We sell teaching robots online to schools and parents, posted singly in small parcels. We need a two-wheeled robot car that is driven by a micro:bit controller card.

1. Volume and cost: 10,000 a year. Factory cost US$24 without card and packing; no more than US$25,000 for tooling.
2. Card: 51.6 wide, 42 high and 1.6 mm thick, with 40 contacts a side at 1.27 mm along its lower edge. It goes in and out without tools. Its display and both front buttons stay usable. The newer card, with a speaker on its back, must fit too.
3. Size: at most 135 long, 120 wide and 130 mm high, wires included. Mass: at most 300 g.
4. Driving, on tables and hard floors: at least 0.35 m/s on the level, a 10 degree ramp, and a turn on the spot within a 200 mm circle.
5. Sensing: a wall ahead from 50 mm to 3 m; black tape 19 mm wide on white; obstacles off both front corners, with adjustable range; a 38 kHz infrared handset.
6. Lights: at least 12 programmable coloured lights seen from above, and two coloured lights in front.
7. Power: a 5 V system of no more than 10 W. It runs a 60 minute lesson with everything on and recharges overnight (12 h) from a USB charger. A battery put in backwards does no harm.
8. Use: indoors, 0 to 50 °C. A hand pressing down with 30 N over any point where the car stands does no damage.
9. Delivery: it survives a 1 m drop in its box. The customer only plugs in the card.
10. Repair: the customer can change the battery with a small screwdriver, and every plug goes back only the right way.

The maker has circuit-board assembly, plastic moulding and final assembly in house. Nearby suppliers do sheet cutting, machining, sheet metal, die casting, rubber and stock components.

---

## What the car has to push and carry

I size the drive at the full 300 g, or 2.94 N. On the 10 degree ramp the slope takes 2.94 × sin 10° = 0.51 N. Rolling at a coefficient of 0.05 adds 0.15 N, so the car needs 0.66 N.

The 30 N hand load is the largest static load. It can fall on one drive wheel or on the front support.

Turning on the spot calls for two separately driven wheels on one axle and a front support that rolls any way.

## Choices that set the layout

| Choice | Taken | Alternative | Why it loses |
|---|---|---|---|
| Frame | The circuit board itself, 120 x 90.7 x 1.6 | Moulded chassis plus a board | A large tool and another piece, against the cost aim |
| Steering | Wheel speed difference | Steered front wheels | Can't turn on the spot; needs a servo |
| Motors | Two 12 x 10 gearmotors, end to end | Two 19 mm wide hobby gearmotors lying lengthwise | Leave 90.7 - 38 = 52.7 mm between them, so the 77 mm cell holder must lie lengthwise and fills nearly all of the 81 mm behind the card socket |
| Gear ratio | 50.6:1 | 30:1 or 100:1 | 30:1 lasts at 7.1 mN m, just what the ramp takes; 100:1 gives 0.23 m/s |
| Energy | One 18650 lithium cell, 45 g | Four AA cells | About 92 g, and no charging of ordinary cells |
| Distance sensor | On an upright plate above the deck | On the nose | Its 46 mm board doesn't fit the 39.6 mm between the headlamps |

## Wheels and drive

The wheels are 43 mm, so one turn covers 135 mm. At 200 rpm free the car does 0.45 m/s.

- **Ramp torque:** 0.66 / 2 × 21.5 = 7.1 mN m a wheel. The motor gives about 12 lasting and 40 stalled.
- **Level speed:** rolling alone takes 1.6 mN m a wheel, which leaves about 192 rpm, or 0.43 m/s.
- **Grip:** about two thirds of the weight should rest on the drive wheels. The ramp then needs a friction coefficient of 0.66 / 1.96 = 0.34, which rubber gives on a dry surface.

The gearbox reaches into the open back of the hub, so the wheel's middle is only 4 mm outside the gearbox face. With 30 N on one wheel the D-shaft sees 30 × 4 / 2.0 mm³ = 60 MPa, which is low for steel. The weak section is the shaft's 0.8 mm rear pivot, 6.4 mm behind the bush: it takes 30 × 4 / 6.4 = 19 N on a 3.2 mm arm, or 19 × 3.2 / 0.05 mm³ = 1,200 MPa, far above the yield of C45.

Each motor lies on the board under a moulded clamp. Two pegs let the clamp sit one way round only. Two M2 screws pull it down, and its tunnel is 0.2 mm lower than the motor, so the motor is gripped.

## A nose that rolls any way

A 12 mm steel ball sits in an acetal housing under the nose, 76.5 mm ahead of the axle. Four 3.5 mm balls carry it against a cap, so it rolls on balls and not on plastic. The housing's mouth is 11.5 mm, so the ball can't fall out.

The two line sensors hang just behind, 14 mm apart. Both see the 19 mm tape when the car is centred, and one leaves it first when the car drifts.

## The card decides the deck height

The car uses more signals than the card's five large rings carry, so the card stands in a 2 x 40 contact socket, display forward. The top row of its display ends 51.0 mm above the floor. Brass pillars of 35 mm put the deck's underside at 51.5. The next stock length down, 30 mm, would put the deck between the top two rows.

The buttons stand 4.5 mm off the card and end up under the deck. The card therefore comes down 3.7 mm behind its place, lands on the socket, slides forward and is pushed home. A bay in the slot leaves 4.2 mm behind the card for the speaker on the way down. A leaflet in the box shows the customer this jog.

The socket alone would also take a card back to front. The battery socket on a turned card's back then hangs over the deck ahead of the slot, 3.0 mm above it when the card is home. The contacts touch 2.8 mm before that, so a stop there must be more than 5.8 mm high. Three layers of the 3 mm sheet make 9 mm: a turned card is held 6.0 mm short of home, 0.9 mm above the card socket. The stop begins 0.6 mm ahead of the slot, so the front buttons pass it on the right way in.

## Lights and power

Eighteen coloured LEDs on a ring board shine up through the smoked deck. Two 10 mm colour lamps face forward.

With both motors stalled, all loads take 0.6 + 0.3 + 0.1 + 0.15 = 1.15 A at 5 V, or 5.75 W. The cell holds 3.7 × 2.2 = 8.1 Wh. At 90% conversion that lasts 76 minutes.

A transistor shuts on a reversed cell. Resetting fuses and a protection circuit cover shorts.

## Making 10,000 a year

| Piece | Count | Material | Process |
|---|---|---|---|
| Chassis board, ring board | 1 each | FR4 | Etched, populated, soldered |
| Deck, sonar plate | 1 each | Acrylic, 3 mm | Laser cut |
| Card stop layer | 3 | Acrylic, 3 mm | Laser cut |
| Ring spacer | 1 | Acrylic, 2 mm | Laser cut |
| Hub | 2 | ABS | Injection moulded, two slides for the groove |
| Motor clamp | 2 | ABS | Injection moulded, no slides |
| Caster housing, cap | 1 each | Acetal | Injection moulded |
| Tyre | 2 | Natural rubber | Pressed in a segmented mould |
| Pillar | 4 | Brass | Bought, M3 x 35 |

Moulds go only to small pieces, which keeps tooling down. The plates are flat outlines with holes, so they need no tool. Motors, cell, holder, sockets, sensors and fasteners are stock.

## Wires and plugs

Each motor has two leads to a keyed plug. Three wires with a keyed plug at each end feed the ring, with enough loop to lift the deck aside. Four wires run from the distance sensor over the card and down through the deck's 20 mm opening to one keyed plug. At the sensor they are soldered to its pins, each joint under a rubber sleeve, since four single plugs would be told apart only by wire colour. Changing the sensor therefore takes a soldering iron.

## Assembly and repair

1. Solder the boards.
2. Press nuts into each clamp, lay in the motor, and screw the clamp down from below.
3. Fill the caster with its balls and cap, and screw it under the nose.
4. Stretch the tyres on the hubs and press the wheels on.
5. Fit pillars and cell.
6. Solder the distance sensor's wires to its pins and push the sleeves over the joints. Build up the deck with card stop, sensor plate, spacer and ring, and pass the sensor's keyed plug down through the opening. Screw the deck on, and plug in its leads through the open tail.
7. The card goes in last.

To change the cell, the customer takes out the card, undoes four deck screws, pulls the distance sensor's keyed plug through the open tail and lifts the deck aside.

## Against the brief

- **Cost and tooling:** not costed; the car and its five moulds must be priced before release. The board as frame, uncut stock parts, laser-cut plates and small moulds serve them.
- **Card:** met for display and tool-free fitting. Both buttons can be reached, and they have pins 5 and 11 to themselves. With the light ring's data on pin 5, pressing A would break into it; with an obstacle receiver on pin 11, an obstacle would read as a press of B. The ring's data therefore runs on pin 8 and that receiver on pin 1. The buttons are to be tested with everything on, and the newer card's speaker in the bay.
- **Size:** met; 121 of 135 long, 105 of 120 wide, about 112 of 130 high over the sensor's wires.
- **Mass:** met by estimate, 247 of 300 g.
- **Speed and ramp:** met by calculation, 0.43 m/s against 0.35 and 7.1 of 12 mN m.
- **Turning circle:** met; the nose sweeps 87.5 mm from the axle's middle, so 175 of 200 mm.
- **Wall ahead:** met by the sensor's rating, 20 mm to 4 m. Its centre is 88 mm up, so low things close in front can pass under the beam.
- **Tape:** to be tested.
- **Corner obstacles:** range is set by trimmers under two deck holes. Nothing screens each emitter from its receiver; to be tested, with a black wall to be added if they see each other.
- **Handset:** to be tested. A separate 38 kHz receiver at the tail looks backward, so it may miss a handset ahead of the car. If it does, a second one must face forward.
- **Lights:** met, 18 above against 12, and 2 in front.
- **Power and lesson:** met by calculation, 5.75 of 10 W and 76 minutes against 60. The cell's current path is to be tested under load.
- **Charging:** 2.2 Ah / 0.25 A = 8.8 h, plus the final taper; to be tested against 12 h. The board's USB socket isn't in the model yet; it needs a place at the tail's edge.
- **Reversed battery:** met by the blocking transistor off the charger. A charger could hold that transistor on, so this case must be worked out, and tested with the charger plugged in.
- **0 to 50 °C:** to be tested, as the ring sheds up to 1.5 W under the acrylic. Lithium cells are commonly charged only up to 45 °C, so the charger must stop there.
- **30 N:** missed as drawn, at the motor shaft's rear pivot; the motor needs a thicker one, or the wheel an outer bearing. Each small caster ball presses on the acetal cap with 7.5 N, or about 180 MPa, and acetal dents from about 110, so the cap needs a steel race. The rest is to be tested: the caster's window edges may dent, and the deck's nose hangs on two strips 5.5 mm wide. The card stop stands on that nose, so the test must include a firm push on a turned card.
- **Boxed drop:** to be tested. The weak spots are the 1.9 mm of acrylic in front of the sensor plate's tab holes and the 5.5 mm strips at the ends of the card slot, which carry that plate.
- **Customer only plugs in the card:** met.
- **Battery change:** met, with a cross-head screwdriver.
- **Plugs one way only:** met. Every plug is keyed, and the distance sensor's wires are soldered at the sensor's end. The two motor plugs are alike, so their leads must be kept too short to swap them. The card stop holds a turned card 0.9 mm above its socket; it is to be tested with the newer card too.

design.py (build123d, millimetres) builds the pieces and their assembly, and ends with product, the parts list, where each made piece names the folder of its shop programs. Its other words: bodies: what moves as one, the first standing still; joins: how the copies of a body hold; joints: a tree, each at 0 in the pose drawn; stops: copies that meet at the end of a range; couples: gears, screws, belts and cables; rolls: how it runs on the floor; cables: drawn only; order: each copy with the way it comes from, and how far; show: about six seconds of the product at work; along: threaded on before the wire is fixed; yearly: how many are made in a year; spec: the ratings, loads, sizes and flows of such a product; drives: what moves each axis. Part 1 of 2:

FILE: design.py
"""Micro:bit two-wheeled robot car. The origin is on the floor under the axle; the nose points to -y, the car's left is +x."""

import math

from build123d import *


# Wheels
WHEEL_D, TYRE_W, TRACK = 43, 19, 86
AXLE_Z = WHEEL_D / 2
CROWN_DROP, SHOULDER_R = 0.8, 2.2
RECESS_D, HUB_D, HUB_W = 29.4, 27, 12.6
BEAD_D, BEAD_W, BEAD_FLANK = 24.6, 7, 0.4  # the tyre's inner rib and the hub's groove
TYRE_STRETCH = 0.7
GROOVES, GROOVE_W, GROOVE_DEPTH, GROOVE_FLANK, GROOVE_SWING, GROOVE_BOW = 18, 3, 1.3, 20, 0.3, 1
TREAD_RIB_W, TREAD_RIB_DEPTH = 0.8, 0.3
HUB_WALL, HUB_BOSS_D, HUB_BOSS_END = 1.4, 6.2, -3
HUB_RIBS, HUB_RIB_T, HUB_RIB_END = 6, 1.1, -1
SLIT_W, SLIT_R, SLIT_DEPTH = 0.8, 6, 3
DISH_RS, DISH_DEPTH = (3.5, 11.5), 0.4  # the face is sunk between its boss and its rim
HUB_PLAY = 0.02
CRUSH_ANGLES, CRUSH_R, CRUSH_BITE, CRUSH_START = (70, 140, 220, 290), 0.25, 0.1, 3  # ribs in the bore that the shaft flattens

# N20 gearmotor: 12 x 10 gearbox, 3 mm D-shaft
MOTOR_W, MOTOR_H, GEARBOX_L, CAN_L, CAN_WALL, END_CAP_T = 12, 10, 9, 14, 0.5, 1
SHAFT_D, SHAFT_FLAT, SHAFT_L, SPINDLE_D = 3, 2.5, 10, 1
MOTOR_FACE_X = 39
MODULE, PINION_TEETH, GEAR_TEETH, SHIFT = 0.15, 12, 32, 0.3  # four stages, 50.6:1
STAGE_RATIO = GEAR_TEETH / PINION_TEETH
GEAR_CENTRES, GEAR_PIN_ANGLE, GEAR_PIN_D = MODULE * (PINION_TEETH + GEAR_TEETH) / 2, -35, 0.8
PLATE_SPANS = {"rear": (-GEARBOX_L, -8.2), "middle": (-6.9, -6.2), "front": (-1, 0)}
POST_AT, POST_D = (4.3, 3.3), 2
TAG_X, TAG_L = 4.3, 2
CAN_END = -GEARBOX_L - CAN_L

# Chassis board
BOARD_L, BOARD_W, BOARD_T = 120, 90.7, 1.6
BOARD_TOP = AXLE_Z - MOTOR_H / 2
BOARD_Z = BOARD_TOP - BOARD_T
NOSE_Y, NOSE_RISE, NOSE_CORNER_R = -87.5, 24.5, 12
TAIL_Y = NOSE_Y + BOARD_L
NOTCH_X, NOTCH_Y, BOARD_CORNER_R = 32, 23, 1.5
M3_HOLE, M2_HOLE, LEAD_HOLE = 3.2, 2.2, 0.8
LEAD_D, LEAD_END = 0.6, -2.8
PITCH, PIN = 2.54, 0.64  # 0.1 inch headers

# Motor clamps
CLAMP_X0, CLAMP_X1, CLAMP_SCREW_X, CLAMP_SCREW_Y = 20.5, 32, 25.5, 10.5
CLAMP_WALL, CLAMP_PLAY, CLAMP_NIP, CLAMP_DRAFT, CLAMP_END_DRAFT = 1.5, 0.1, 0.2, 2, 3.5
EAR_W, EAR_END, EAR_H, EAR_FLOOR, NUT_POCKET_AF = 7.6, 14, 3.6, 2, 4.15
NUT_RIB_R, NUT_RIB_IN, NUT_LEAD_IN = 0.4, 0.17, 0.3  # three ribs grip each nut in its pocket
PEG_AT, PEG_D, PEG_L, PEG_HOLE = (-2.8, 7.4), 1.6, 1.6, 1.7  # two pegs inboard of the screws locate the clamp, one way round only
CLAMP_SLIT_W, CLAMP_SLIT_H = 1.2, 7.2
KEY_IN = 0.6  # ribs behind which the gearbox's rear plate sits

# Caster
CASTER_Y, BALL_D, BALL_PLAY = -76.5, 12, 0.15
CASTER_D, CASTER_LOW, CASTER_LIP, CASTER_DRAFT, WINDOW_DRAFT = 17.1, -2.6, 0.4, 1, 3.2
CASTER_TOP = BOARD_Z - BALL_D / 2
CASTER_SCREW_X, CASTER_EAR_D, CASTER_EAR_LOW, CASTER_PILOT, CASTER_HOLE = 8.4, 5.8, 0.8, 1.75, 2.4
SUPPORT_D, SUPPORT_R, SUPPORTS = 3.5, 6.1, 4
SUPPORT_Z = math.sqrt(((BALL_D + SUPPORT_D) / 2) ** 2 - SUPPORT_R**2)
WINDOW_W, WINDOW_SILL, POCKET_FLOOR = 2.6, 3.7, 2.9
CAP_LOW, CAP_DISH, GATE_FLAT = SUPPORT_Z + SUPPORT_D / 2, 0.4, 5.5

# Pillars and deck
PILLAR_L, PILLAR_AF, PILLAR_CHAMFER = 35, 4.7, 0.25
THREAD_D, THREAD_PITCH, THREAD_DEPTH, TAP_DRILL, TAP_DRILL_DEPTH = 3, 0.5, 7.5, 2.5, 9.5
PILLAR_X, PILLAR_YS = 39.5, (-53, 28.5)
PILLARS = [(side * PILLAR_X, y) for y in PILLAR_YS for side in (1, -1)]
SHEET = 3
DECK_Z = BOARD_TOP + PILLAR_L
DECK_TOP = DECK_Z + SHEET
DECK_CORNERS = [(19.5, -69.6, 3.5), (19.5, -59.5, 2), (45.3, -59.5, 6), (29.6, 3, 40), (46.6, 33.5, 4.5)]  # x, y, radius
SPARE_X, SPARE_YS, SPARE_D = 32.5, (-52.5, 27.5), 3
CARD_SLOT_W, CARD_SLOT_Y0, CARD_SLOT_Y1 = 53, -54, -46.4
CARD_BAY_W, CARD_BAY_Y = 39, -43.5  # behind the card the slot is deeper, for its chips and the speaker of a micro:bit V2
TAB_X, TAB_W, TAB_PLAY = 8.5, 7, 0.25

# Card stop, ahead of the slot: its finger catches the battery socket of a card turned back to front, and misses the reset button
STOP_CORNERS = [(6, -63.9), (19, -63.9), (19, -54.6), (13.6, -54.6), (13.6, -58.8), (6, -58.8)]
STOP_SCREWS, STOP_LAYERS = [(9, -61.3), (16.3, -61.3)], 3

# LED ring and its spacer
RING_Y, OPENING_D, RING_D = -6, 20, 58.6
RING_LEDS, RING_LED_R, RING_LED_W, RING_SCREW_R = 18, 25.5, 5, 26.5
RING_LED_ANGLES = [360 / RING_LEDS * k for k in range(RING_LEDS)]
SPACER_D, SPACER_T, SPACER_REACH, SPACER_PLAY = 33, 2, 28.7, 0.19  # the third acrylic plate
RING_Z = DECK_Z - SPACER_T - BOARD_T
RING_HEADER_AT = (-8, -16.5)

# Sonar plate and HC-SR04 module
SONAR_Y, SONAR_H = -64.6, 33.7  # the plate's back; the cans above the deck
PLATE_CORNERS = [(15, 0), (15, 12.5), (24.8, 25.3), (24.8, 43.5), (21.3, 46.7)]
T_SLOT_H, NUT_SLOT_Z, NUT_SLOT_W, NUT_SLOT_H = 8.4, 3.6, 5.7, 2.6
SONAR_W, SONAR_BOARD_H, SONAR_HOLES = 46, 21, (43, 18)
HORN_D, HORN_L, HORN_PITCH, HORN_MOUTH, HORN_PLAY = 16, 12, 26, 13.2, 0.4
RELIEF_L, RELIEF_W, RELIEF_Y = 12, 4.2, 7.6
MESH_PITCH, MESH_WIRE = 0.9, 0.25
SONAR_PIN_Y, SONAR_HEADER_Y = 8.6, 9
SONAR_CHIP, SONAR_CHIP_PITCH, SONAR_CHIP_Y = (3.9, 8.7, 1.5), 14, -3

# micro:bit and its socket: 40 contacts a side at 1.27
CARD_W, CARD_H, CARD_T, CARD_R = 51.6, 42, 1.6, 3
EYELET_XS, EYELET_Y, EYELET_D = (-21.6, -11.43, 0, 11.43, 21.6), 6.75, 4
MATRIX_PITCH, MATRIX_Y, BUTTON_X, BUTTON_Y, BUTTON_H = 4, 20, 20.4, 20.9, 4.5
PIXEL, CARD_HOLE_X, CARD_HOLE_D = (1, 2, 0.6), 24.5, 1
RESET_AT, USB_AT, BATTERY_SOCKET_AT = (-9.5, 4.5), (0, 1.5), (-18.5, 3.5)  # on the back, from the top edge
SOCKET_Y, SOCKET_L, SOCKET_W, SOCKET_H, SOCKET_FLOOR = -52.2, 57, 7.2, 10.6, 5.5
SOCKET_CORNER_R, SOCKET_LEAD_IN = 2, 0.6
CARD_JOG = 3.7  # the card comes down so far behind its slot, lands on the socket with its buttons just under the deck, and slides forward
CONTACTS, CONTACT_PITCH, CONTACT_T, CONTACT_STEM, CONTACT_TAIL = 40, 1.27, 0.25, 1.3, 4.5
CONTACT_ROOT, CONTACT_ROOM = 3, 0.4  # each beam is held up to its root and has room to spring back above it

# 18650 flat-top cell and Keystone 1042 holder
CELL_D, CELL_L, CELL_Y, CELL_H, CELL_PLAY = 18.4, 65, -37.2, 10.1, 0.15
CELL_CAP_D, CELL_CAP_H, WRAP_D = 8, 0.2, 14
HOLDER_L, HOLDER_W, HOLDER_H, HOLDER_END, HOLDER_SIDE_H, HOLDER_BLEND = 77, 20.6, 15.8, 4.2, 6.8, 1.5
HOLDER_CLIP_L, HOLDER_CLIP_H, SPRING_W, SPRING_T, SPRING_TAIL = 48, 13.2, 4.4, 0.3, 43
CRADLE_L, SPRING_PRELOAD = 65.6, 0.75  # the cell meets the cradle's end before a spring lets go of it
HOLDER_PEGS = [(27.62, 8, 3.45), (-27.62, -8, 3.45), (36.13, -8, 2.4)]  # x, y and hole; the small one marks the plus end
HOLDER_PEG_L, HOLDER_PEG_PLAY = 1.5, 0.25

# Keyed plugs
PH_PITCH, PH_ENDS, PH_YS, PH_H, PH_WALL, PH_FLOOR, PH_PIN, PH_HOLE = 2, 3.9, (-2.8, 1.7), 6, 0.5, 1.5, 0.5, 0.75  # JST PH, 2 A
PH_PLUG_L, PH_FOOT, PH_TAIL, PLUG_PLAY, PIN_GRIP = 6.5, 1, 2.8, 0.1, 0.03
KK_DEPTH, KK_BASE, KK_WALL, KK_WALL_H, KK_PIN_L, KK_PLUG_L, KK_HOLE = 5.8, 3.2, 0.9, 11.7, 7.5, 12.7, 1.2  # Molex KK 254

# Parts on the chassis board: x, y, turn
LAMPS = [(side * 25.3, -67, 0) for side in (1, -1)]
EMITTERS = [(side * 35.8, -59.2, side * 42) for side in (1, -1)]
RECEIVERS = [*((side * 34.6, -70.2, side * 45) for side in (1, -1)), (25, 28.5, 180)]  # the last is the remote's
TRIMMERS = [(side * 13.3, -69.5, 0) for side in (1, -1)]
RANGE_TRIMMERS = [(side * SPARE_X, SPARE_YS[0], 90) for side in (1, -1)]  # a screwdriver reaches them through the deck's front holes
LINE_SENSORS = [(side * 7, -64.3, 0) for side in (1, -1)]
SONAR_SOCKET_AT, RING_SOCKET_AT = (12.4, 18.6, 0), (-12, 19, 0)
MOTOR_SOCKETS = [(side * 6, 0, -side * 90) for side in (1, -1)]
SWITCH_BODY, KNOB, KNOB_L, SWITCH_THROW = (8.6, 4.4, 4.7), 2, 4, 2
SWITCH_AT = (-17, TAIL_Y - KNOB_L - SWITCH_BODY[1] / 2, 0)  # the knob ends at the board's edge, inside the deck's
LAMP_D, LAMP_L, LAMP_FLANGE, LAMP_H = 10, 13.4, (11, 2), 5.6
EMITTER_D, EMITTER_L, EMITTER_FLANGE, EMITTER_H = 5, 8.6, (5.8, 1), 5
LAMP_LEADS = [(1.9 * k, 2) for k in (-1.5, -0.5, 0.5, 1.5)]
EMITTER_LEADS = [(PITCH * k, 1.8) for k in (-0.5, 0.5)]
RECEIVER_LEADS = [(PITCH * k, 0) for k in (-1, 0, 1)]
LINE_EYES = [(0, side * 2.1) for side in (1, -1)]
LINE_LEADS = [(x, y + PITCH * k) for x, y in LINE_EYES for k in (-0.5, 0.5)]
SWITCH_LEADS = [(SWITCH_THROW * k, 0) for k in (-1, 0, 1)]
SWITCH_LEGS, SWITCH_LEG, SWITCH_LEG_HOLE = [(side * 4.1, 0) for side in (1, -1)], (0.4, 1.2), 1.5
SLEEVE_D, SLEEVE_L, PIN_L, WIRE_D, WIRE_BEND = 2.2, 10, 6, 1.3, 6

BASE = (Align.CENTER, Align.CENTER, Align.MIN)
HANGING = (Align.CENTER, Align.CENTER, Align.MAX)


def row(count, pitch=PITCH):
    """Places along x, centred on 0."""
    return [((k - (count - 1) / 2) * pitch, 0) for k in range(count)]


def spots(at, leads):
    """Where the leads of a part that stands at (x, y, turn) meet the board."""
    c, s = math.cos(math.radians(at[2])), math.sin(math.radians(at[2]))
    return [(at[0] + c * x - s * y, at[1] + s * x + c * y) for x, y in leads]


def both_sides(half):
    return [*half, *((-x, *rest) for x, *rest in reversed(half))]


def corner(sketch, x, y):
    return sketch.vertices().sort_by_distance((x, y, 0))[0]


def spur(teeth, shift, phase=0):
    """Involute teeth, 20 degrees; phase in pitches."""
    pressure, r = math.radians(20), MODULE * teeth / 2
    base, tip, root = r * math.cos(pressure), r + MODULE * (1 + shift), r - MODULE * (1.25 - shift)
    involute = lambda a: math.tan(a) - a
    half = lambda radius: (math.pi / 2 + 2 * shift * math.tan(pressure) - 0.08) / teeth + involute(pressure) - involute(math.acos(min(base / radius, 1)))
    radii = [root, (max(root, base) + r) / 2, (r + tip) / 2, tip]
    flanks = [(-1, v) for v in radii] + [(1, v) for v in reversed(radii)]
    turns = [(2 * math.pi * (k + phase) / teeth + side * half(v), v) for k in range(teeth) for side, v in flanks]
    with BuildSketch() as gear:
        Polygon(*[(v * math.cos(a), v * math.sin(a)) for a, v in turns], align=None)
    return gear.sketch


def strip(points, thickness):
    """A bent strip seen from its edge."""
    with BuildSketch() as section:
        with BuildLine():
            Polyline(*points)
            offset(amount=thickness, side=Side.RIGHT, kind=Kind.INTERSECTION)
        make_face()
    return section.sketch


# Boards


def chassis_outline():
    x = BOARD_W / 2
    side = [(x, NOSE_Y + NOSE_RISE), (x, -NOTCH_Y), (NOTCH_X, -NOTCH_Y), (NOTCH_X, NOTCH_Y), (x, NOTCH_Y), (x, TAIL_Y)]
    with BuildSketch() as outline:
        with BuildLine():
            Polyline(*both_sides(side))
            ThreePointArc((-x, side[0][1]), (0, NOSE_Y), side[0])
        make_face()
        for (cx, cy), radius in zip(side, (NOSE_CORNER_R, *[BOARD_CORNER_R] * 4, 3)):
            fillet([corner(outline, cx, cy), corner(outline, -cx, cy)], radius)
    return outline.sketch


CLAMP_SCREWS = [(sx * CLAMP_SCREW_X, sy * CLAMP_SCREW_Y) for sx in (1, -1) for sy in (1, -1)]
CASTER_SCREWS = [(side * CASTER_SCREW_X, CASTER_Y) for side in (1, -1)]
RING_SCREWS = [(0, side * RING_SCREW_R) for side in (1, -1)]
CLAMP_PEGS = [(sx * (CLAMP_SCREW_X + PEG_AT[0]), sy * PEG_AT[1]) for sx in (1, -1) for sy in (1, -1)]


def make_chassis_board():
    leaded = [(LAMPS, LAMP_LEADS), (EMITTERS, EMITTER_LEADS), (RECEIVERS, RECEIVER_LEADS), (LINE_SENSORS, LINE_LEADS), ([SWITCH_AT], SWITCH_LEADS)]
    holes = [
        (M3_HOLE, PILLARS),
        (M2_HOLE, CLAMP_SCREWS),
        (CASTER_HOLE, CASTER_SCREWS),
        (LEAD_HOLE, [p for places, leads in leaded for at in places for p in spots(at, leads)]),
        (PEG_HOLE, CLAMP_PEGS),
        *[(d, [(x, CELL_Y + y)]) for x, y, d in HOLDER_PEGS],
        (SWITCH_LEG_HOLE, spots(SWITCH_AT, SWITCH_LEGS)),
        (KK_HOLE, spots(SONAR_SOCKET_AT, row(4))),
        (PH_HOLE, spots(RING_SOCKET_AT, row(3, PH_PITCH)) + [p for at in MOTOR_SOCKETS for p in spots(at, row(2, PH_PITCH))]),
    ]
    with BuildPart() as board:
        extrude(chassis_outline(), BOARD_T)
        for d, places in holes:
            with Locations(*places):
                Hole(d / 2)
    return board.part


def make_ring_board():
    with BuildPart() as ring:
        Cylinder(RING_D / 2, BOARD_T, align=BASE)
        Hole(OPENING_D / 2)
        with Locations(*RING_SCREWS):
            Hole(M2_HOLE / 2)
    return ring.part


# Acrylic plates and pillars


def make_deck():
    corners = both_sides(DECK_CORNERS)
    with BuildPart() as deck:
        with BuildSketch() as plan:
            Polygon(*[(x, y) for x, y, _ in corners], align=None)
            for x, y, radius in corners:
                fillet(corner(plan, x, y), radius)
            with Locations((0, (CARD_SLOT_Y0 + CARD_SLOT_Y1) / 2)):
                RectangleRounded(CARD_SLOT_W, CARD_SLOT_Y1 - CARD_SLOT_Y0, 0.5, mode=Mode.SUBTRACT)
            with Locations((0, CARD_SLOT_Y1)):
                RectangleRounded(CARD_BAY_W, 2 * (CARD_BAY_Y - CARD_SLOT_Y1), SHEET / 2, mode=Mode.SUBTRACT)
            with Locations(*[(side * TAB_X, SONAR_Y - SHEET / 2) for side in (1, -1)]):
                Rectangle(TAB_W + TAB_PLAY, SHEET + TAB_PLAY, mode=Mode.SUBTRACT)
        extrude(amount=SHEET)
        with Locations(*PILLARS, (0, SONAR_Y - SHEET / 2)):
            Hole(M3_HOLE / 2)
        with Locations(*[(side * SPARE_X, y) for side in (1, -1) for y in SPARE_YS]):
            Hole(SPARE_D / 2)
        with Locations(*STOP_SCREWS):
            Hole(M2_HOLE / 2)
        with Locations((0, RING_Y)):
            Hole(OPENING_D / 2)
            with Locations(*RING_SCREWS):
                Hole(M2_HOLE / 2)
    return deck.part


def make_sonar_plate():
    with BuildPart() as plate:
        with BuildSketch():
            Polygon(*both_sides(PLATE_CORNERS), align=None)
            with Locations((TAB_X, 0), (-TAB_X, 0)):
                Rectangle(TAB_W, SHEET, align=(Align.CENTER, Align.MAX))
            Rectangle(M3_HOLE, T_SLOT_H, align=(Align.CENTER, Align.MIN), mode=Mode.SUBTRACT)
            with Locations((0, NUT_SLOT_Z)):
                Rectangle(NUT_SLOT_W, NUT_SLOT_H, align=(Align.CENTER, Align.MIN), mode=Mode.SUBTRACT)
            with Locations((0, SONAR_H + RELIEF_Y), (0, SONAR_H - RELIEF_Y)):  # room for the header's tails and the crystal
                SlotOverall(RELIEF_L, RELIEF_W, mode=Mode.SUBTRACT)
        extrude(amount=SHEET)
        with Locations((0, SONAR_H)):
            with Locations(*row(2, HORN_PITCH)):
                Hole((HORN_D + HORN_PLAY) / 2)
            with GridLocations(*SONAR_HOLES, 2, 2):
                Hole(M2_HOLE / 2)
    return plate.part


def make_card_stop():
    """One layer of the stop."""
    with BuildPart() as stop:
        with BuildSketch() as plan:
            Polygon(*STOP_CORNERS, align=None)
            fillet(plan.vertices(), 0.5)
        extrude(amount=SHEET)
        with Locations(*STOP_SCREWS):
            Hole(M2_HOLE / 2)
    return stop.part


def make_ring_spacer():
    """Keeps the LEDs off the deck; its two noses pass between them, and the screws clamp through these."""
    between, neck = math.pi / RING_LEDS, RING_LED_R - RING_LED_W / 2
    flank = [(y * math.tan(between) - (RING_LED_W / 2 + SPACER_PLAY) / math.cos(between), y) for y in (neck, SPACER_REACH)]
    with BuildPart() as spacer:
        with BuildSketch() as plan:
            Circle(SPACER_D / 2)
            Polygon(*both_sides([*((x, -y) for x, y in reversed(flank)), *flank]), align=None)
            fillet([v for v in plan.vertices() if abs(v.X) < RING_LED_W], 0.8)
        extrude(amount=SPACER_T)
        Hole(OPENING_D / 2)
        with Locations(*RING_SCREWS):
            Hole(M2_HOLE / 2)
    return spacer.part


def make_pillar():
    """A stock standoff, bought."""
    r, point, over = PILLAR_AF / 2, TAP_DRILL / 2 / math.tan(math.radians(59)), 2 * PILLAR_CHAMFER
    end = [(0, TAP_DRILL_DEPTH + point), (TAP_DRILL / 2, TAP_DRILL_DEPTH), (TAP_DRILL / 2, THREAD_DEPTH), (THREAD_D / 2, THREAD_DEPTH), (THREAD_D / 2, 0), (r, 0), (r + over, over)]
    with BuildPart() as pillar:
        with BuildSketch():
            RegularPolygon(r, 6, major_radius=False)
        extrude(amount=PILLAR_L)
        with BuildSketch(Plane.XZ):
            Polygon(*end, *[(x, PILLAR_L - z) for x, z in reversed(end)], align=None)
        revolve(axis=Axis.Z, mode=Mode.INTERSECT)
    return pillar.part


# Wheels: the axis is z, which points outward from the tyre's middle


def seat_line(less=0):
    """Where tyre and hub meet, from the inner face to the outer, as (r, z)."""
    half = [(HUB_D / 2, HUB_W / 2), (HUB_D / 2, BEAD_W / 2 + BEAD_FLANK), (BEAD_D / 2, BEAD_W / 2)]
    return [(r - less, -z) for r, z in half] + [(r - less, z) for r, z in reversed(half)]


def tyre_bore_line():
    return [(RECESS_D / 2, -TYRE_W / 2), (RECESS_D / 2 - 0.1, -HUB_W / 2), *seat_line(TYRE_STRETCH / 2), (RECESS_D / 2 - 0.1, HUB_W / 2), (RECESS_D / 2, TYRE_W / 2)]


def tread_groove(depth):
    """One S-shaped groove, so far under the crown."""
    w, z = GROOVE_W / 2 - depth * math.tan(math.radians(GROOVE_FLANK)), TYRE_W / 2 + 0.5
    with BuildSketch(Plane.YZ.offset(-depth)) as groove:
        with BuildLine():
            for y in (w, -w):
                for side in (1, -1):
                    ThreePointArc((y, 0), (y + side * (GROOVE_BOW + GROOVE_SWING / 2), side * z / 2), (y + side * GROOVE_SWING, side * z))
            for side in (1, -1):
                Line((side * GROOVE_SWING - w, side * z), (side * GROOVE_SWING + w, side * z))
        make_face()
    return groove.sketch


def make_tyre():
    r, z = WHEEL_D / 2, TYRE_W / 2
    angles = [360 / GROOVES * k for k in range(GROOVES)]
    with BuildPart() as groove:
        loft([tread_groove(-1), tread_groove(3.4)], ruled=True)
    with BuildPart() as grooves:
        # each groove leans halfway toward the pull of its quarter of the mould
        with Locations(*[Rot(0, 0, a) * Pos(r, 0) * Rot(0, 0, (45 - (a + 45) % 90) / 2) for a in angles]):
            add(groove.part)
        with BuildSketch(Plane.XZ):
            with BuildLine():
                floor = ThreePointArc((r - GROOVE_DEPTH - 2 * CROWN_DROP, -z - 1), (r - GROOVE_DEPTH, 0), (r - GROOVE_DEPTH - 2 * CROWN_DROP, z + 1))
                Polyline(floor @ 1, (0, z + 1), (0, -z - 1), floor @ 0)
            make_face()
            Rectangle(r - TREAD_RIB_DEPTH, TREAD_RIB_W, align=(Align.MIN, Align.CENTER))
        revolve(axis=Axis.Z, mode=Mode.SUBTRACT)
    with BuildPart() as tyre:
        with BuildSketch(Plane.XZ) as section:
            with BuildLine():
                crown = ThreePointArc((r - CROWN_DROP, -z), (r, 0), (r - CROWN_DROP, z))
                Polyline(crown @ 0, *tyre_bore_line(), crown @ 1)
            make_face()
            fillet(section.vertices().group_by(Axis.X)[-1], SHOULDER_R)
        revolve(axis=Axis.Z)
        add(grooves.part, mode=Mode.SUBTRACT)
    return tyre.part


def d_section(less=0):
    """The N20's 3 mm D-shaft, flat toward +x."""
    with BuildSketch() as section:
        Circle((SHAFT_D - less) / 2)
        with Locations((SHAFT_FLAT - SHAFT_D / 2 - less / 2, 0)):
            Rectangle(SHAFT_D, SHAFT_D, align=(Align.MIN, Align.CENTER), mode=Mode.SUBTRACT)
    return section.sketch


def make_hub():
    face, inner, lean = HUB_W / 2, BEAD_D / 2 - HUB_WALL, math.tan(math.radians(1))
    web = face - DISH_DEPTH - HUB_WALL
    dish = [(DISH_RS[1], face), (DISH_RS[1] - DISH_DEPTH, face - DISH_DEPTH), (DISH_RS[0] + DISH_DEPTH, face - DISH_DEPTH), (DISH_RS[0], face)]
    with BuildPart() as hub:
        with BuildSketch(Plane.XZ) as section:
            Polygon(*seat_line(), *dish, (0, face), (0, HUB_BOSS_END), (HUB_BOSS_D / 2 - (web - HUB_BOSS_END) * lean, HUB_BOSS_END), (HUB_BOSS_D / 2, web), (inner - (web + face) * lean, web), (inner, -face), align=None)
            chamfer(corner(section, HUB_D / 2, -face), 0.4)
            fillet([corner(section, HUB_D / 2, face), corner(section, HUB_BOSS_D / 2, web), corner(section, inner, web)], 0.4)
        revolve(axis=Axis.Z)
        with BuildSketch(Plane.XY.offset(web)):
            with PolarLocations((HUB_BOSS_D / 2 + inner) / 2, HUB_RIBS, start_angle=180 / HUB_RIBS):
                Rectangle(inner - HUB_BOSS_D / 2 + 1, HUB_RIB_T)
        extrude(amount=HUB_RIB_END - web, taper=0.6)
        extrude(d_section(-HUB_PLAY), face, both=True, mode=Mode.SUBTRACT)
        with Locations(*[Rot(0, 0, a) * Pos(SHAFT_D / 2 - CRUSH_BITE + CRUSH_R, 0, CRUSH_START) for a in CRUSH_ANGLES]):
            Cylinder(CRUSH_R, face - CRUSH_START, align=BASE)
            Cone(CRUSH_R / 4, CRUSH_R, 1, align=HANGING)
        with Locations((0, 0, HUB_BOSS_END)):
            Cone(SHAFT_D / 2 + 0.35, SHAFT_D / 2 - 0.65, 1, align=BASE, mode=Mode.SUBTRACT)
        with Locations((0, 0, face)):
            Box(SLIT_R, SLIT_W, SLIT_DEPTH, align=(Align.MAX, Align.CENTER, Align.MAX), mode=Mode.SUBTRACT)
    return hub.part


# Gearmotor, bought: the shaft points along +z from the gearbox's face


def can_section(less=0):
    with BuildSketch() as section:
        Circle(MOTOR_W / 2 - less)
        Rectangle(MOTOR_W, MOTOR_H - 2 * less, mode=Mode.INTERSECT)
    return section.sketch


def make_motor_can():
    with BuildPart() as can:
        extrude(Pos(0, 0, CAN_END) * can_section(), CAN_L)
        extrude(Pos(0, 0, CAN_END) * can_section(CAN_WALL), CAN_L - CAN_WALL, mode=Mode.SUBTRACT)
        Hole(SPINDLE_D / 2 + 0.02)
        for side in (1, -1):
            with BuildSketch(Plane.XZ.offset(side * MOTOR_H / 2)):  # dents that locate the magnets
                with Locations(*[(x, CAN_END + CAN_L / 2) for x, _ in row(2, 4)]):
                    SlotOverall(5, 0.9, rotation=90)
            extrude(amount=-side * 0.2, mode=Mode.SUBTRACT)
    return can.part


def make_motor_magnet():
    with BuildPart() as magnet:
        with BuildSketch(Plane.XY.offset(CAN_END + 3)):
            Circle(MOTOR_W / 2 - CAN_WALL)
            Circle(3.9, mode=Mode.SUBTRACT)
            with Locations((2, 0)):
                Rectangle(MOTOR_W, 6.4, align=(Align.MIN, Align.CENTER), mode=Mode.INTERSECT)
        extrude(amount=9.5)
    return magnet.part


def make_motor_end_cap():
    with BuildPart() as cap:
        extrude(Pos(0, 0, CAN_END) * can_section(), -END_CAP_T)
        extrude(Pos(0, 0, CAN_END) * can_section(CAN_WALL), 0.4)
        with Locations((0, 0, CAN_END - END_CAP_T)):
            Cylinder(2.4, 1, align=HANGING)
        Hole(SPINDLE_D / 2 + 0.02)
    return cap.part


def make_motor_tag():
    with BuildPart() as tag:
        with Locations((TAG_X, 0, CAN_END - END_CAP_T)):
            Box(0.3, 1.5, TAG_L, align=HANGING)
        with Locations((TAG_X, 0, CAN_END - END_CAP_T - 0.6 * TAG_L)):
            Cylinder(0.35, 1, rotation=(0, 90, 0), mode=Mode.SUBTRACT)
    return tag.part


def make_motor_rotor():
    with BuildPart() as rotor:
        with BuildSketch(Plane.XY.offset(CAN_END + 4.5)):  # three-slot stack
            Circle(3.7)
            with PolarLocations(3.7, 3):
                Rectangle(2.4, 1, mode=Mode.SUBTRACT)
        extrude(amount=6.5)
        for radius, z0, z1 in ((2.9, 3.2, 12.3), (1.3, 0.5, 3.2), (0.8, 12.3, CAN_L - CAN_WALL - 0.1), (SPINDLE_D / 2, -1.8, CAN_L + 1.2)):  # winding, commutator, collar, spindle
            with Locations((0, 0, CAN_END + z0)):
                Cylinder(radius, z1 - z0, align=BASE)
        extrude(Pos(0, 0, -8.1) * spur(PINION_TEETH, SHIFT), 1.1)
    return rotor.part


def make_gearbox_frame():
    pin = PolarLocations(GEAR_CENTRES, 1, GEAR_PIN_ANGLE).locations[0]
    with BuildPart() as frame:
        for name, (z0, z1) in PLATE_SPANS.items():
            with BuildSketch(Plane.XY.offset(z0)):
                RectangleRounded(MOTOR_W, MOTOR_H, 0.8)
                Circle({"rear": 1.2, "middle": GEAR_PIN_D / 2 + 0.02, "front": SHAFT_D / 2 + 0.02}[name], mode=Mode.SUBTRACT)
                if name == "middle":
                    with Locations(pin):
                        with Locations((-1.5, 0)):
                            Rectangle(MOTOR_W, 6, align=(Align.MIN, Align.CENTER), mode=Mode.SUBTRACT)
                if name == "front":
                    with Locations(*row(2, 9)):
                        Circle(0.8, mode=Mode.SUBTRACT)
            extrude(amount=z1 - z0)
        with BuildSketch(Plane.XY.offset(-GEARBOX_L)):
            with Locations(POST_AT, (-POST_AT[0], -POST_AT[1])):
                Circle(POST_D / 2)
            with Locations(pin):
                Circle(GEAR_PIN_D / 2)
        extrude(amount=GEARBOX_L)
        with BuildSketch():  # output bush
            Circle(2)
            Circle(SHAFT_D / 2 + 0.02, mode=Mode.SUBTRACT)
        extrude(amount=0.7)
    return frame.part


def cluster(z0, z1, z2, phase):
    """A wheel from z0 to z1 with its pinion up to z2."""
    with BuildPart() as gear:
        extrude(Pos(0, 0, z0) * spur(GEAR_TEETH, -SHIFT, phase), z1 - z0)
        extrude(Pos(0, 0, z1) * spur(PINION_TEETH, SHIFT, phase), z2 - z1)
        Hole(GEAR_PIN_D / 2 + 0.02)
    return gear.part


def make_first_gear():
    return cluster(-8.1, -7.2, -5, 0.5)


def make_second_gear():
    return cluster(-6.1, -5.2, -3.4, 0)


def make_third_gear():
    return cluster(-4.9, -3.6, -1.1, 0.5)


def make_output_shaft():
    with BuildPart() as shaft:
        extrude(Pos(0, 0, -3.3) * spur(GEAR_TEETH, -SHIFT), 2.2)
        with Locations((0, 0, -3.3)):
            Cylinder(GEAR_PIN_D / 2, 3.5, align=HANGING)
        with Locations((0, 0, -1.1)):
            Cylinder(SHAFT_D / 2, 2, align=BASE)
        extrude(d_section(), SHAFT_L)
    return shaft.part


# Motor clamp: z from its feet, x along the motor from the screws

CLAMP_SPAN = (CLAMP_X0 - CLAMP_SCREW_X, CLAMP_X1 - CLAMP_SCREW_X)


def clamp_tunnel():
    """The room for the motor: the can's arch, the gearbox's square, the two keys, and a slit in each wall."""
    top, w, lean = MOTOR_H - CLAMP_NIP, MOTOR_W / 2 + CLAMP_PLAY, 0.1
    plate = [MOTOR_FACE_X - CLAMP_SCREW_X + z for z in PLATE_SPANS["rear"]]
    shoulder, key = plate[0] - CLAMP_PLAY, plate[1] + CLAMP_PLAY
    with BuildPart() as room:
        for x0, x1, half, corner_cut in ((CLAMP_SPAN[0] - 1, shoulder, w, 1.6), (shoulder, key, w, 0), (key, CLAMP_SPAN[1] + 1, w - KEY_IN, 0)):
            with BuildSketch(Plane.YZ.offset(x0)) as section:
                Polygon(*both_sides([(half + lean, 0), (half, top)]), align=None)
                if corner_cut:
                    chamfer(section.vertices().group_by(Axis.Y)[-1], corner_cut)
                else:
                    fillet(section.vertices().group_by(Axis.Y)[-1], 0.6)
            extrude(amount=x1 - x0)
        with BuildSketch():
            Rectangle(CLAMP_SLIT_W, 2 * (w + CLAMP_WALL + 2 * lean))
        extrude(amount=CLAMP_SLIT_H, taper=0.6)
    return room.part


def clamp_blank():
    height, half = MOTOR_H - CLAMP_NIP + CLAMP_WALL, MOTOR_W / 2 + CLAMP_PLAY + CLAMP_WALL + 0.1
    with BuildPart() as clamp:
        for z in (0, height):
            with BuildSketch(Plane.XY.offset(z)):
                with Locations((sum(CLAMP_SPAN) / 2, 0)):
                    Rectangle(CLAMP_X1 - CLAMP_X0 + 0.3 - 2 * z * math.tan(math.radians(CLAMP_END_DRAFT)), 2 * (half - z * math.tan(math.radians(CLAMP_DRAFT))))
        loft(ruled=True)
        fillet(clamp.edges().group_by(Axis.Z)[-1].filter_by(Axis.X), 1)
        with BuildSketch():
            RectangleRounded(EAR_W, 2 * EAR_END, 2.5)
        extrude(amount=EAR_H, taper=CLAMP_DRAFT)
    return clamp.part


def make_motor_clamp():
    screws, rib_h = [(0, side * CLAMP_SCREW_Y) for side in (1, -1)], EAR_H - EAR_FLOOR - 2 * NUT_LEAD_IN
    with BuildPart() as clamp:
        add(clamp_blank())
        add(clamp_tunnel(), mode=Mode.SUBTRACT)
        with BuildSketch(Plane.XY.offset(EAR_FLOOR)):
            with Locations(*screws):
                RegularPolygon(NUT_POCKET_AF / 2, 6, major_radius=False)
        extrude(amount=EAR_H - EAR_FLOOR, mode=Mode.SUBTRACT)
        with BuildSketch(Plane.XY.offset(EAR_H - NUT_LEAD_IN)):
            with Locations(*screws):
                RegularPolygon(NUT_POCKET_AF / 2, 6, major_radius=False)
        extrude(amount=NUT_LEAD_IN, taper=-45, mode=Mode.SUBTRACT)
        with Locations(*[(x, y, EAR_FLOOR) for x, y in screws]):
            with PolarLocations(NUT_POCKET_AF / 2 - NUT_RIB_IN + NUT_RIB_R, 3, start_angle=90):
                Cylinder(NUT_RIB_R, rib_h, align=BASE)
                with Locations((0, 0, rib_h)):
                    Cone(NUT_RIB_R, NUT_RIB_R / 2, NUT_LEAD_IN, align=BASE)
        with Locations(*screws):
            Hole(M2_HOLE / 2)
        with Locations(*[(PEG_AT[0], side * PEG_AT[1]) for side in (1, -1)]):
            Cylinder(PEG_D / 2, PEG_L, align=HANGING)
        chamfer(clamp.edges().group_by(Axis.Z)[0], 0.3)
    return clamp.part


# Caster: the origin is the ball's centre


def caster_pocket(less=0):
    """The bore and the four pockets of the support balls."""
    with BuildSketch() as plan:
        Circle(BALL_D / 2 + BALL_PLAY + 0.1 - less)
        with PolarLocations(SUPPORT_R, SUPPORTS, start_angle=45):
            Circle(SUPPORT_D / 2 + 0.12 - less)
    return plan.sketch


def caster_blank():
    sill = CASTER_D / 2 - (CASTER_TOP - WINDOW_SILL) * math.tan(math.radians(WINDOW_DRAFT))
    foot = sill - (WINDOW_SILL - CASTER_LOW) * math.tan(math.radians(CASTER_DRAFT))
    with BuildPart() as housing:
        with BuildSketch(Plane.XZ) as section:
            Polygon((0, CASTER_LOW), (foot, CASTER_LOW), (sill, WINDOW_SILL), (CASTER_D / 2, CASTER_TOP), (0, CASTER_TOP), align=None)
            fillet(corner(section, foot, CASTER_LOW), 0.8)
        revolve(axis=Axis.Z)
        with BuildSketch(Plane.XY.offset(CASTER_TOP)):
            SlotCenterToCenter(2 * CASTER_SCREW_X, CASTER_EAR_D)
        extrude(amount=CASTER_EAR_LOW - CASTER_TOP, taper=CASTER_DRAFT)
    return housing.part


def make_caster_housing():
    seat = BALL_D / 2 + BALL_PLAY
    with BuildPart() as housing:
        add(caster_blank())
        with BuildSketch(Plane.XZ):
            with BuildLine():
                mouth = -CASTER_LOW - CASTER_LIP
                arc = RadiusArc((math.sqrt(seat**2 - mouth**2), -mouth), (seat, 0), -seat)
                Polyline(arc @ 1, (seat + 0.1, CASTER_TOP), (0, CASTER_TOP), (0, CASTER_LOW), ((arc @ 0).X, CASTER_LOW), arc @ 0)
            make_face()
        revolve(axis=Axis.Z, mode=Mode.SUBTRACT)
        with BuildSketch(Plane.XY.offset(CASTER_TOP)):
            with PolarLocations(SUPPORT_R, SUPPORTS, start_angle=45):
                Circle(SUPPORT_D / 2 + 0.14)
        extrude(amount=POCKET_FLOOR - CASTER_TOP, taper=0.6, mode=Mode.SUBTRACT)
        with BuildSketch(Plane.XY.offset(CASTER_TOP)):
            with PolarLocations(CASTER_D / 2, SUPPORTS, start_angle=45):
                Rectangle(4, WINDOW_W + 0.1)
        extrude(amount=WINDOW_SILL - CASTER_TOP, taper=0.6, mode=Mode.SUBTRACT)
        with BuildSketch(Plane.XY.offset(CASTER_TOP)):
            with Locations(*row(2, 2 * CASTER_SCREW_X)):
                Circle(CASTER_PILOT / 2)
        extrude(amount=CASTER_EAR_LOW - 0.8 - CASTER_TOP, taper=0.6, mode=Mode.SUBTRACT)
    return housing.part


def make_caster_cap():
    """The race of the support balls."""
    with BuildPart() as cap:
        extrude(Pos(0, 0, CAP_LOW) * caster_pocket(0.15), CASTER_TOP - CAP_LOW)
        with Locations((0, 0, CAP_LOW)):  # clears the big ball when the small ones have taken up their play
            Cone(3, 1.5, CAP_DISH, align=BASE, mode=Mode.SUBTRACT)
        with Locations((GATE_FLAT, 0, CAP_LOW)):
            Box(2, CASTER_D, CASTER_TOP, align=(Align.MIN, Align.CENTER, Align.MIN), mode=Mode.SUBTRACT)
    return cap.part


def ball(d):
    with BuildPart() as sphere:
        Sphere(d / 2)
    return sphere.part


# micro:bit, bought: x across, y up from the contact edge, z = 0 on the display side


def make_controller_board():
    with BuildPart() as card:
        with BuildSketch() as outline:
            Rectangle(CARD_W, CARD_H, align=(Align.CENTER, Align.MIN))
            fillet(outline.vertices().group_by(Axis.Y)[-1], CARD_R)
            chamfer(outline.vertices().group_by(Axis.Y)[0], 1)
        extrude(amount=-CARD_T)
        with Locations(*[(x, EYELET_Y) for x in EYELET_XS]):
            Hole(EYELET_D / 2 + 0.1)
        with Locations(*[(side * CARD_HOLE_X, BUTTON_Y) for side in (1, -1)]):
            Hole(CARD_HOLE_D / 2)
        with BuildSketch(Plane.XY.offset(-CARD_T)):  # processor, interface chip and motion sensor
            for x, y, size in ((14, 26, 6), (-14, 24, 5), (17, 13, 2)):
                with Locations((x, y)):
                    Rectangle(size, size)
        extrude(amount=-0.9)
    return card.part


def make_controller_eyelet():
    with BuildPart() as eyelet:
        with Locations((0, 0, -CARD_T / 2)):
            Cylinder(EYELET_D / 2 + 0.6, CARD_T + 0.1)
            Cylinder(EYELET_D / 2 + 1, CARD_T, mode=Mode.SUBTRACT)
            Cylinder(EYELET_D / 2 + 0.1, CARD_T)
        Hole(EYELET_D / 2)
    return eyelet.part


def block(x, y, z):
    with BuildPart() as part:
        Box(x, y, z, align=BASE)
    return part.part


def make_button_body():
    with BuildPart() as body:
        with BuildSketch():
            RectangleRounded(6, 6, 0.5)
        extrude(amount=BUTTON_H - 1.1)
        with Locations((0, 0, BUTTON_H - 1.1)):
            with GridLocations(4.2, 4.2, 2, 2):
                Cylinder(0.65, 0.35, align=BASE)
            Cylinder(1.8, 0.6, align=HANGING, mode=Mode.SUBTRACT)
        with GridLocations(4.5, 7, 2, 2):
            Box(0.7, 1.6, 0.4, align=BASE)
    return body.part


def make_button_plunger():
    with BuildPart() as plunger:
        with Locations((0, 0, BUTTON_H)):
            Cylinder(1.75, 1.7, align=HANGING)
        fillet(plunger.edges().sort_by(Axis.Z)[-1], 0.3)
    return plunger.part


def receptacle(w, depth, h, wall):
    """A connector shell that opens toward -y."""
    with BuildPart() as shell:
        Box(w, depth, h, align=BASE)
        with Locations((0, -wall, wall)):
            Box(w - 2 * wall, depth, h - 2 * wall, align=BASE, mode=Mode.SUBTRACT)
    return shell.part


def make_card_socket():
    row_l = CONTACTS * CONTACT_PITCH
    with BuildPart() as socket:
        with BuildSketch():
            RectangleRounded(SOCKET_L, SOCKET_W, SOCKET_CORNER_R)
        extrude(amount=SOCKET_H)
        with Locations((0, 0, SOCKET_FLOOR)):
            Box(CARD_W + 0.3, CARD_T + 0.3, SOCKET_H, align=BASE, mode=Mode.SUBTRACT)
        chamfer(socket.faces().sort_by(Axis.Z)[-1].inner_wires()[0].edges(), SOCKET_LEAD_IN)
        fillet(socket.faces().sort_by(Axis.Z)[-1].outer_wire().edges(), 0.2)
        with BuildSketch(Plane.YZ):  # the contacts' channels
            wall = CONTACT_STEM + CONTACT_T
            room = [(wall + CONTACT_ROOM, CONTACT_ROOT), (wall + CONTACT_ROOM, SOCKET_H - 1), (0, SOCKET_H - 1), (0, SOCKET_FLOOR), (CARD_T / 2, SOCKET_FLOOR), (CARD_T / 2, CONTACT_ROOT)]
            Polygon((CONTACT_STEM, 0), (SOCKET_W, 0), (SOCKET_W, CONTACT_T), (wall, CONTACT_T), (wall, CONTACT_ROOT), *room, (CONTACT_STEM, CONTACT_ROOT), align=None)
            mirror(about=Plane.YZ)
        extrude(amount=row_l / 2, both=True, mode=Mode.SUBTRACT)
    return socket.part


def make_socket_contacts():
    """Both rows; each beam is drawn 0.15 into the card."""
    beam = strip([(CONTACT_TAIL, 0), (CONTACT_STEM, 0), (CONTACT_STEM, CONTACT_ROOT), (CARD_T / 2 - 0.15, SOCKET_FLOOR + 2.4), (CONTACT_STEM - 0.1, SOCKET_H - 1.3)], CONTACT_T)
    with BuildPart() as one:
        extrude(Plane.YZ * beam, 0.3, both=True)
    with BuildPart() as contacts:
        with Locations(*row(CONTACTS, CONTACT_PITCH)):
            add(one.part)
        mirror(about=Plane.XZ)
    return contacts.part


# Cell and holder, bought


def make_cell():
    with BuildPart() as cell:
        Cylinder(CELL_D / 2, CELL_L - CELL_CAP_H, align=BASE)
        fillet(cell.edges().filter_by(GeomType.CIRCLE), 0.6)
        with Locations((0, 0, 0), (0, 0, CELL_L - CELL_CAP_H)):  # the sleeve ends round each pole
            Cylinder(WRAP_D / 2, 2 * CELL_CAP_H, mode=Mode.SUBTRACT)
        Cylinder(CELL_CAP_D / 2, CELL_L, align=BASE)
    return cell.part


def make_cell_holder():
    inner, w = HOLDER_L - 2 * HOLDER_END, HOLDER_W / 2
    with BuildPart() as holder:
        with BuildSketch(Plane.YZ) as end:
            Polygon(*both_sides([(w, 0), (w, HOLDER_SIDE_H), (w - 1.5, HOLDER_H - 2), (w - 6, HOLDER_H)]), align=None)
            fillet(end.vertices().group_by(Axis.Y)[-2], 2)
        extrude(amount=HOLDER_L / 2, both=True)
        with BuildSketch(Plane.XZ):
            with Locations((0, HOLDER_SIDE_H)):
                RectangleRounded(inner, HOLDER_H, HOLDER_BLEND, align=(Align.CENTER, Align.MIN))
        extrude(amount=HOLDER_W, both=True, mode=Mode.SUBTRACT)
        Box(HOLDER_CLIP_L, HOLDER_W, HOLDER_CLIP_H, align=BASE)
        with Locations((0, 0, CELL_H + CELL_PLAY)):
            Cylinder(CELL_D / 2 + CELL_PLAY, CRADLE_L, rotation=(0, 90, 0), mode=Mode.SUBTRACT)
        with Locations(*row(2, (HOLDER_L + CRADLE_L) / 2)):  # the springs' slots and their keepers
            Box((HOLDER_L - CRADLE_L) / 2, SPRING_W + 0.2, HOLDER_H, align=BASE, mode=Mode.SUBTRACT)
        with Locations(*[(x, y, 6) for x, y in row(2, HOLDER_L - HOLDER_END)]):
            Box(HOLDER_END, SPRING_W + 3.2, 2.4, mode=Mode.SUBTRACT)
        for x, y, hole in HOLDER_PEGS:
            with Locations((x, y)):
                Cylinder((hole - HOLDER_PEG_PLAY) / 2, HOLDER_PEG_L, align=HANGING)
        chamfer(holder.edges().group_by(Axis.Z)[0], 0.3)
    return holder.part


def make_cell_spring():
    """Drawn free: the cell bends it back by the preload, at 4.2 N a millimetre."""
    wall = HOLDER_L / 2 - HOLDER_END + 1.2
    path = [(SPRING_TAIL, 0), (wall, 0), (wall, HOLDER_H - 0.6), (wall - 1.2, HOLDER_H - 0.6), (CELL_L / 2 + SPRING_T - SPRING_PRELOAD, CELL_H), (wall - 2.2, CELL_H - 3)]
    with BuildPart() as spring:
        extrude(Plane.XZ * strip(path, SPRING_T), SPRING_W / 2 + 0.1, both=True)
    return spring.part


# HC-SR04, bought: z = 0 on the board's front


def make_sonar_board():
    with BuildPart() as board:
        with BuildSketch():
            RectangleRounded(SONAR_W, SONAR_BOARD_H, 0.5)
        extrude(amount=-BOARD_T)
        with GridLocations(*SONAR_HOLES, 2, 2):
            Hole(0.9)
    return board.part


def make_transducer():
    r, mouth = HORN_D / 2, HORN_MOUTH / 2
    with BuildPart() as can:
        with BuildSketch(Plane.XZ) as section:
            Polygon((0, 0), (r, 0), (r, HORN_L), (mouth, HORN_L), (mouth, 4), (0.6, 4), (0.6, 6), (3.8, 8), (3.7, 8.2), (0, 6.8), align=None)
            fillet(corner(section, r, HORN_L), 0.6)
        revolve(axis=Axis.Z)
    return can.part


def make_transducer_mesh():
    wires = int(HORN_MOUTH / MESH_PITCH)
    with BuildPart() as mesh:
        with BuildSketch(Plane.XY.offset(HORN_L - 0.7)):
            Circle(HORN_MOUTH / 2)
            gaps = [p for p in GridLocations(MESH_PITCH, MESH_PITCH, wires, wires).local_locations if p.position.length < HORN_MOUTH / 2 - 0.55]
            with Locations(*gaps):
                Rectangle(MESH_PITCH - MESH_WIRE, MESH_PITCH - MESH_WIRE, mode=Mode.SUBTRACT)
        extrude(amount=0.2)
    return mesh.part


def make_sonar_crystal():
    with BuildPart() as crystal:
        with BuildSketch():
            SlotOverall(10.4, 3.7)
        extrude(amount=3.3)
        fillet(crystal.faces().sort_by(Axis.Z)[-1].edges(), 0.5)
    return crystal.part


def make_sonar_joint():
    """A header pin's end in its solder."""
    with BuildPart() as joint:
        Cone(0.85, PIN / 2, 0.9, align=BASE)
        Box(PIN, PIN, 1.6, align=BASE)
    return joint.part


def angled_header(pins):
    """Lies on z = 0, its pins pointing to +y from y = 0."""
    with BuildPart() as header:
        Box(pins * PITCH, PITCH, PITCH + 0.2, align=(Align.CENTER, Align.MAX, Align.MIN))
        with Locations(*row(pins)):
            with Locations((0, -PITCH - 2, PITCH / 2 + 0.1)):
                Box(PIN, PITCH + 2 + PIN_L, PIN, align=(Align.CENTER, Align.MIN, Align.CENTER))
            with Locations((0, -PITCH - 2, 0)):
                Box(PIN, PIN, PITCH / 2, align=(Align.CENTER, Align.MIN, Align.MIN))
    return header.part


def make_wire_sleeve():
    """Covers a pin and the wire soldered to it. Its mouth is at z = 0; the wire leaves at the top."""
    with BuildPart() as sleeve:
        Cylinder(SLEEVE_D / 2, SLEEVE_L, align=BASE)
        with Locations((0, 0, SLEEVE_L)):
            Cylinder(WIRE_D / 2 + 0.1, 3, align=HANGING, mode=Mode.SUBTRACT)
        Box(PIN - PIN_GRIP, PIN - PIN_GRIP, PIN_L + 0.5, align=BASE, mode=Mode.SUBTRACT)
    return sleeve.part


# Keyed sockets and plugs, bought: the pins stand in a row along x, and the plug comes from +z


def ph_socket(pins, lying=False):
    """A slot in the +y wall takes the plug's key. The lying kind is soldered by its -y side."""
    span, depth, middle = (pins - 1) * PH_PITCH, PH_YS[1] - PH_YS[0], sum(PH_YS) / 2
    with BuildPart() as socket:
        with Locations((0, middle)):
            Box(span + PH_ENDS, depth, PH_H, align=BASE)
        with Locations((0, middle, PH_FLOOR)):
            Box(span + PH_ENDS - 2 * PH_WALL, depth - 2 * PH_WALL, PH_H, align=BASE, mode=Mode.SUBTRACT)
        chamfer(socket.faces().sort_by(Axis.Z)[-1].inner_wires()[0].edges(), 0.3)
        with Locations((0, PH_YS[1], PH_FLOOR)):
            Box(span - 1, 3 * PH_WALL, PH_H, align=BASE, mode=Mode.SUBTRACT)
        with Locations(*row(pins, PH_PITCH)):
            Box(PH_PIN, PH_PIN, PH_H - 0.7, align=BASE)
            if lying:
                with Locations((0, PH_YS[0] - PH_FOOT)):
                    Box(PH_PIN, PH_PIN, PH_TAIL, align=(Align.CENTER, Align.MIN, Align.MAX))
            else:
                Box(PH_PIN, PH_PIN, -LEAD_END, align=HANGING)
        if lying:
            with Locations((0, PH_YS[0])):
                Box(span + PH_ENDS + 2 * PH_FOOT, PH_FOOT, PH_H, align=(Align.CENTER, Align.MAX, Align.MIN))
    return socket.part


def ph_plug(pins):
    span, depth, middle, less = (pins - 1) * PH_PITCH, PH_YS[1] - PH_YS[0], sum(PH_YS) / 2, 2 * (PH_WALL + PLUG_PLAY)
    with BuildPart() as plug:
        with Locations((0, middle)):
            Box(span + PH_ENDS - less, depth - less, PH_PLUG_L, align=BASE)
        with Locations((0, PH_YS[1])):  # key
            Box(span - 1 - 2 * PLUG_PLAY, less, PH_PLUG_L, align=(Align.CENTER, Align.MAX, Align.MIN))
        with Locations((0, middle, PH_PLUG_L)):  # grip
            Box(span + PH_ENDS, depth, 1.5, align=HANGING)
        with Locations(*row(pins, PH_PITCH)):
            Box(PH_PIN - PIN_GRIP, PH_PIN - PIN_GRIP, PH_H - PH_FLOOR, align=BASE, mode=Mode.SUBTRACT)
            with Locations((0, 0, PH_PLUG_L)):
                Box(WIRE_D + 0.2, WIRE_D + 0.2, 1.5, align=HANGING, mode=Mode.SUBTRACT)
    return plug.part

def kk_socket(pins):
    """The plug's two ribs pass either side of the wall."""
    with BuildPart() as socket:
        Box(pins * PITCH, KK_DEPTH, KK_BASE, align=BASE)
        with Locations((0, -KK_DEPTH / 2)):
            Box((pins - 1) * PITCH, KK_WALL, KK_WALL_H, align=(Align.CENTER, Align.MIN, Align.MIN))
        chamfer(socket.faces().sort_by(Axis.Z)[-1].edges(), 0.3)
        with Locations(*[(x, y, LEAD_END) for x, y in row(pins)]):
            Box(PIN, PIN, KK_BASE + KK_PIN_L - LEAD_END, align=BASE)
    return socket.part


def kk_plug(pins):
    rib = PITCH / 2 - PLUG_PLAY
    with BuildPart() as plug:
        with Locations((0, KK_DEPTH / 2)):
            Box(pins * PITCH, KK_DEPTH - KK_WALL - PLUG_PLAY, KK_PLUG_L, align=(Align.CENTER, Align.MAX, Align.MIN))
        with Locations(*row(2, pins * PITCH - rib)):
            Box(rib, KK_DEPTH, KK_WALL_H - KK_BASE, align=BASE)
        with Locations(*row(pins)):
            Box(PIN - PIN_GRIP, PIN - PIN_GRIP, KK_PIN_L + 0.5, align=BASE, mode=Mode.SUBTRACT)
            with Locations((0, 0, KK_PLUG_L)):
                Box(WIRE_D + 0.3, WIRE_D + 0.3, 3, align=HANGING, mode=Mode.SUBTRACT)
    return plug.part


# Parts on the chassis board, bought: z = 0 on the board, looking toward -y


def side_led(d, length, flange, height, leads):
    with BuildPart() as led:
        with BuildSketch(Plane.XY.offset(height)) as section:
            Polygon((0, 0), (0, -length), (d / 2, -length), (d / 2, -flange[1]), (flange[0] / 2, -flange[1]), (flange[0] / 2, 0), align=None)
            fillet(corner(section, d / 2, -length), d / 2 - 0.01)
        revolve(axis=Axis((0, 0, height), (0, 1, 0)))
        for x, y in leads:
            with BuildLine() as lead:
                FilletPolyline((x, -0.5, height), (x, y, height), (x, y, LEAD_END), radius=0.8)
            with BuildSketch(Plane(lead.line @ 0, z_dir=lead.line % 0)):
                Circle(LEAD_D / 2)
            sweep()
    return led.part


def make_infrared_receiver():
    w, depth, h, lift = 6, 3.2, 6.6, 1
    with BuildPart() as receiver:
        with Locations((0, 0, lift)):
            Box(w, depth, h, align=BASE)
        chamfer(receiver.edges().filter_by(Axis.X).group_by(Axis.Z)[-1].sort_by(Axis.Y)[0], 0.7)
        with Locations((0, -depth / 2, lift + h / 2)):
            Sphere(2.3, rotation=(90, 0, 0))
        with Locations(*[(x, y, LEAD_END) for x, y in RECEIVER_LEADS]):
            Cylinder(LEAD_D / 2, lift - LEAD_END, align=BASE)
    return receiver.part


def make_line_sensor():
    with BuildPart() as sensor:
        Box(4.8, 8.6, 8, align=BASE)
        with Locations(*[(x, y, 7.7) for x, y in LINE_EYES]):
            Sphere(1.5)
        with Locations(*LINE_LEADS):
            Cylinder(LEAD_D / 2, -LEAD_END, align=HANGING)
    return sensor.part


def make_trimmer():
    with BuildPart() as trimmer:
        Box(4.6, 4.6, 2.6, align=BASE)
        with Locations((0, 0, 2.6)):
            Cylinder(1.35, 0.3, align=HANGING, mode=Mode.SUBTRACT)
            Cylinder(1.2, 0.3, align=HANGING)
            Box(2.4, 0.5, 0.5, align=HANGING, mode=Mode.SUBTRACT)
        with Locations((0, -2.3), (1.15, 2.3), (-1.15, 2.3)):
            Box(1, 0.6, 1, align=BASE)
    return trimmer.part


def make_range_trimmer():
    with BuildPart() as trimmer:
        Box(3.8, 3.6, 0.7, align=BASE)
        Cylinder(1.5, 1.2, align=BASE)
        with Locations((0, 0, 1.2), Pos(0, 0, 1.2) * Rot(0, 0, 90)):
            Box(2.1, 0.5, 0.5, align=HANGING, mode=Mode.SUBTRACT)
    return trimmer.part


def make_switch_body():
    w, depth, h = SWITCH_BODY
    with BuildPart() as body:
        Box(w, depth, h, align=BASE)
        with Locations((0, 0, h / 2)):
            Box(4 + SWITCH_THROW, depth - 1, h - 1.4, mode=Mode.SUBTRACT)
            Box(KNOB + SWITCH_THROW + 0.2, depth, KNOB + 0.1, align=(Align.CENTER, Align.MIN, Align.CENTER), mode=Mode.SUBTRACT)
        with Locations(*SWITCH_LEADS):
            Cylinder(LEAD_D / 2, -LEAD_END, align=HANGING)
        with Locations(*SWITCH_LEGS):
            Box(*SWITCH_LEG, -LEAD_END, align=HANGING)
    return body.part


def make_switch_slider():
    w, depth, h = SWITCH_BODY
    with BuildPart() as slider:
        with Locations((0, 0, h / 2)):
            Box(4, depth - 1.1, h - 1.5)
            Box(KNOB, depth / 2 + KNOB_L, KNOB, align=(Align.CENTER, Align.MIN, Align.CENTER))
    return slider.part


# Fasteners, bought


def screw(d, length, head_d, head_h, point=0.12):
    """Cross-recessed; the origin is under the head."""
    with BuildPart() as part:
        with BuildSketch(Plane.XZ) as section:
            Polygon((0, -length), (d / 2 - min(point, 0.4) * d, -length), (d / 2, -length + point * d), (d / 2, 0), (head_d / 2, 0), (head_d / 2, head_h), (0, head_h), align=None)
            fillet(corner(section, head_d / 2, head_h), 0.58 * head_h)
        revolve(axis=Axis.Z)
        for plane in (Plane.XZ, Plane.YZ):
            with BuildSketch(plane):
                Polygon(*both_sides([(0.1 * d, head_h - 0.55 * d), (0.27 * head_d, head_h)]), align=None)
            extrude(amount=0.1 * d, both=True, mode=Mode.SUBTRACT)
    return part.part


def nut(d, across_flats, height):
    r, bevel = across_flats / 2, 0.15 * height
    with BuildPart() as part:
        with BuildSketch():
            RegularPolygon(r, 6, major_radius=False)
        extrude(amount=height)
        with BuildSketch(Plane.XZ):
            Polygon((d / 2, 0), (r, 0), (1.16 * r, bevel), (1.16 * r, height - bevel), (r, height), (d / 2, height), align=None)
        revolve(axis=Axis.Z, mode=Mode.INTERSECT)
    return part.part


# Places
FLIP = Rot(180, 0, 0)
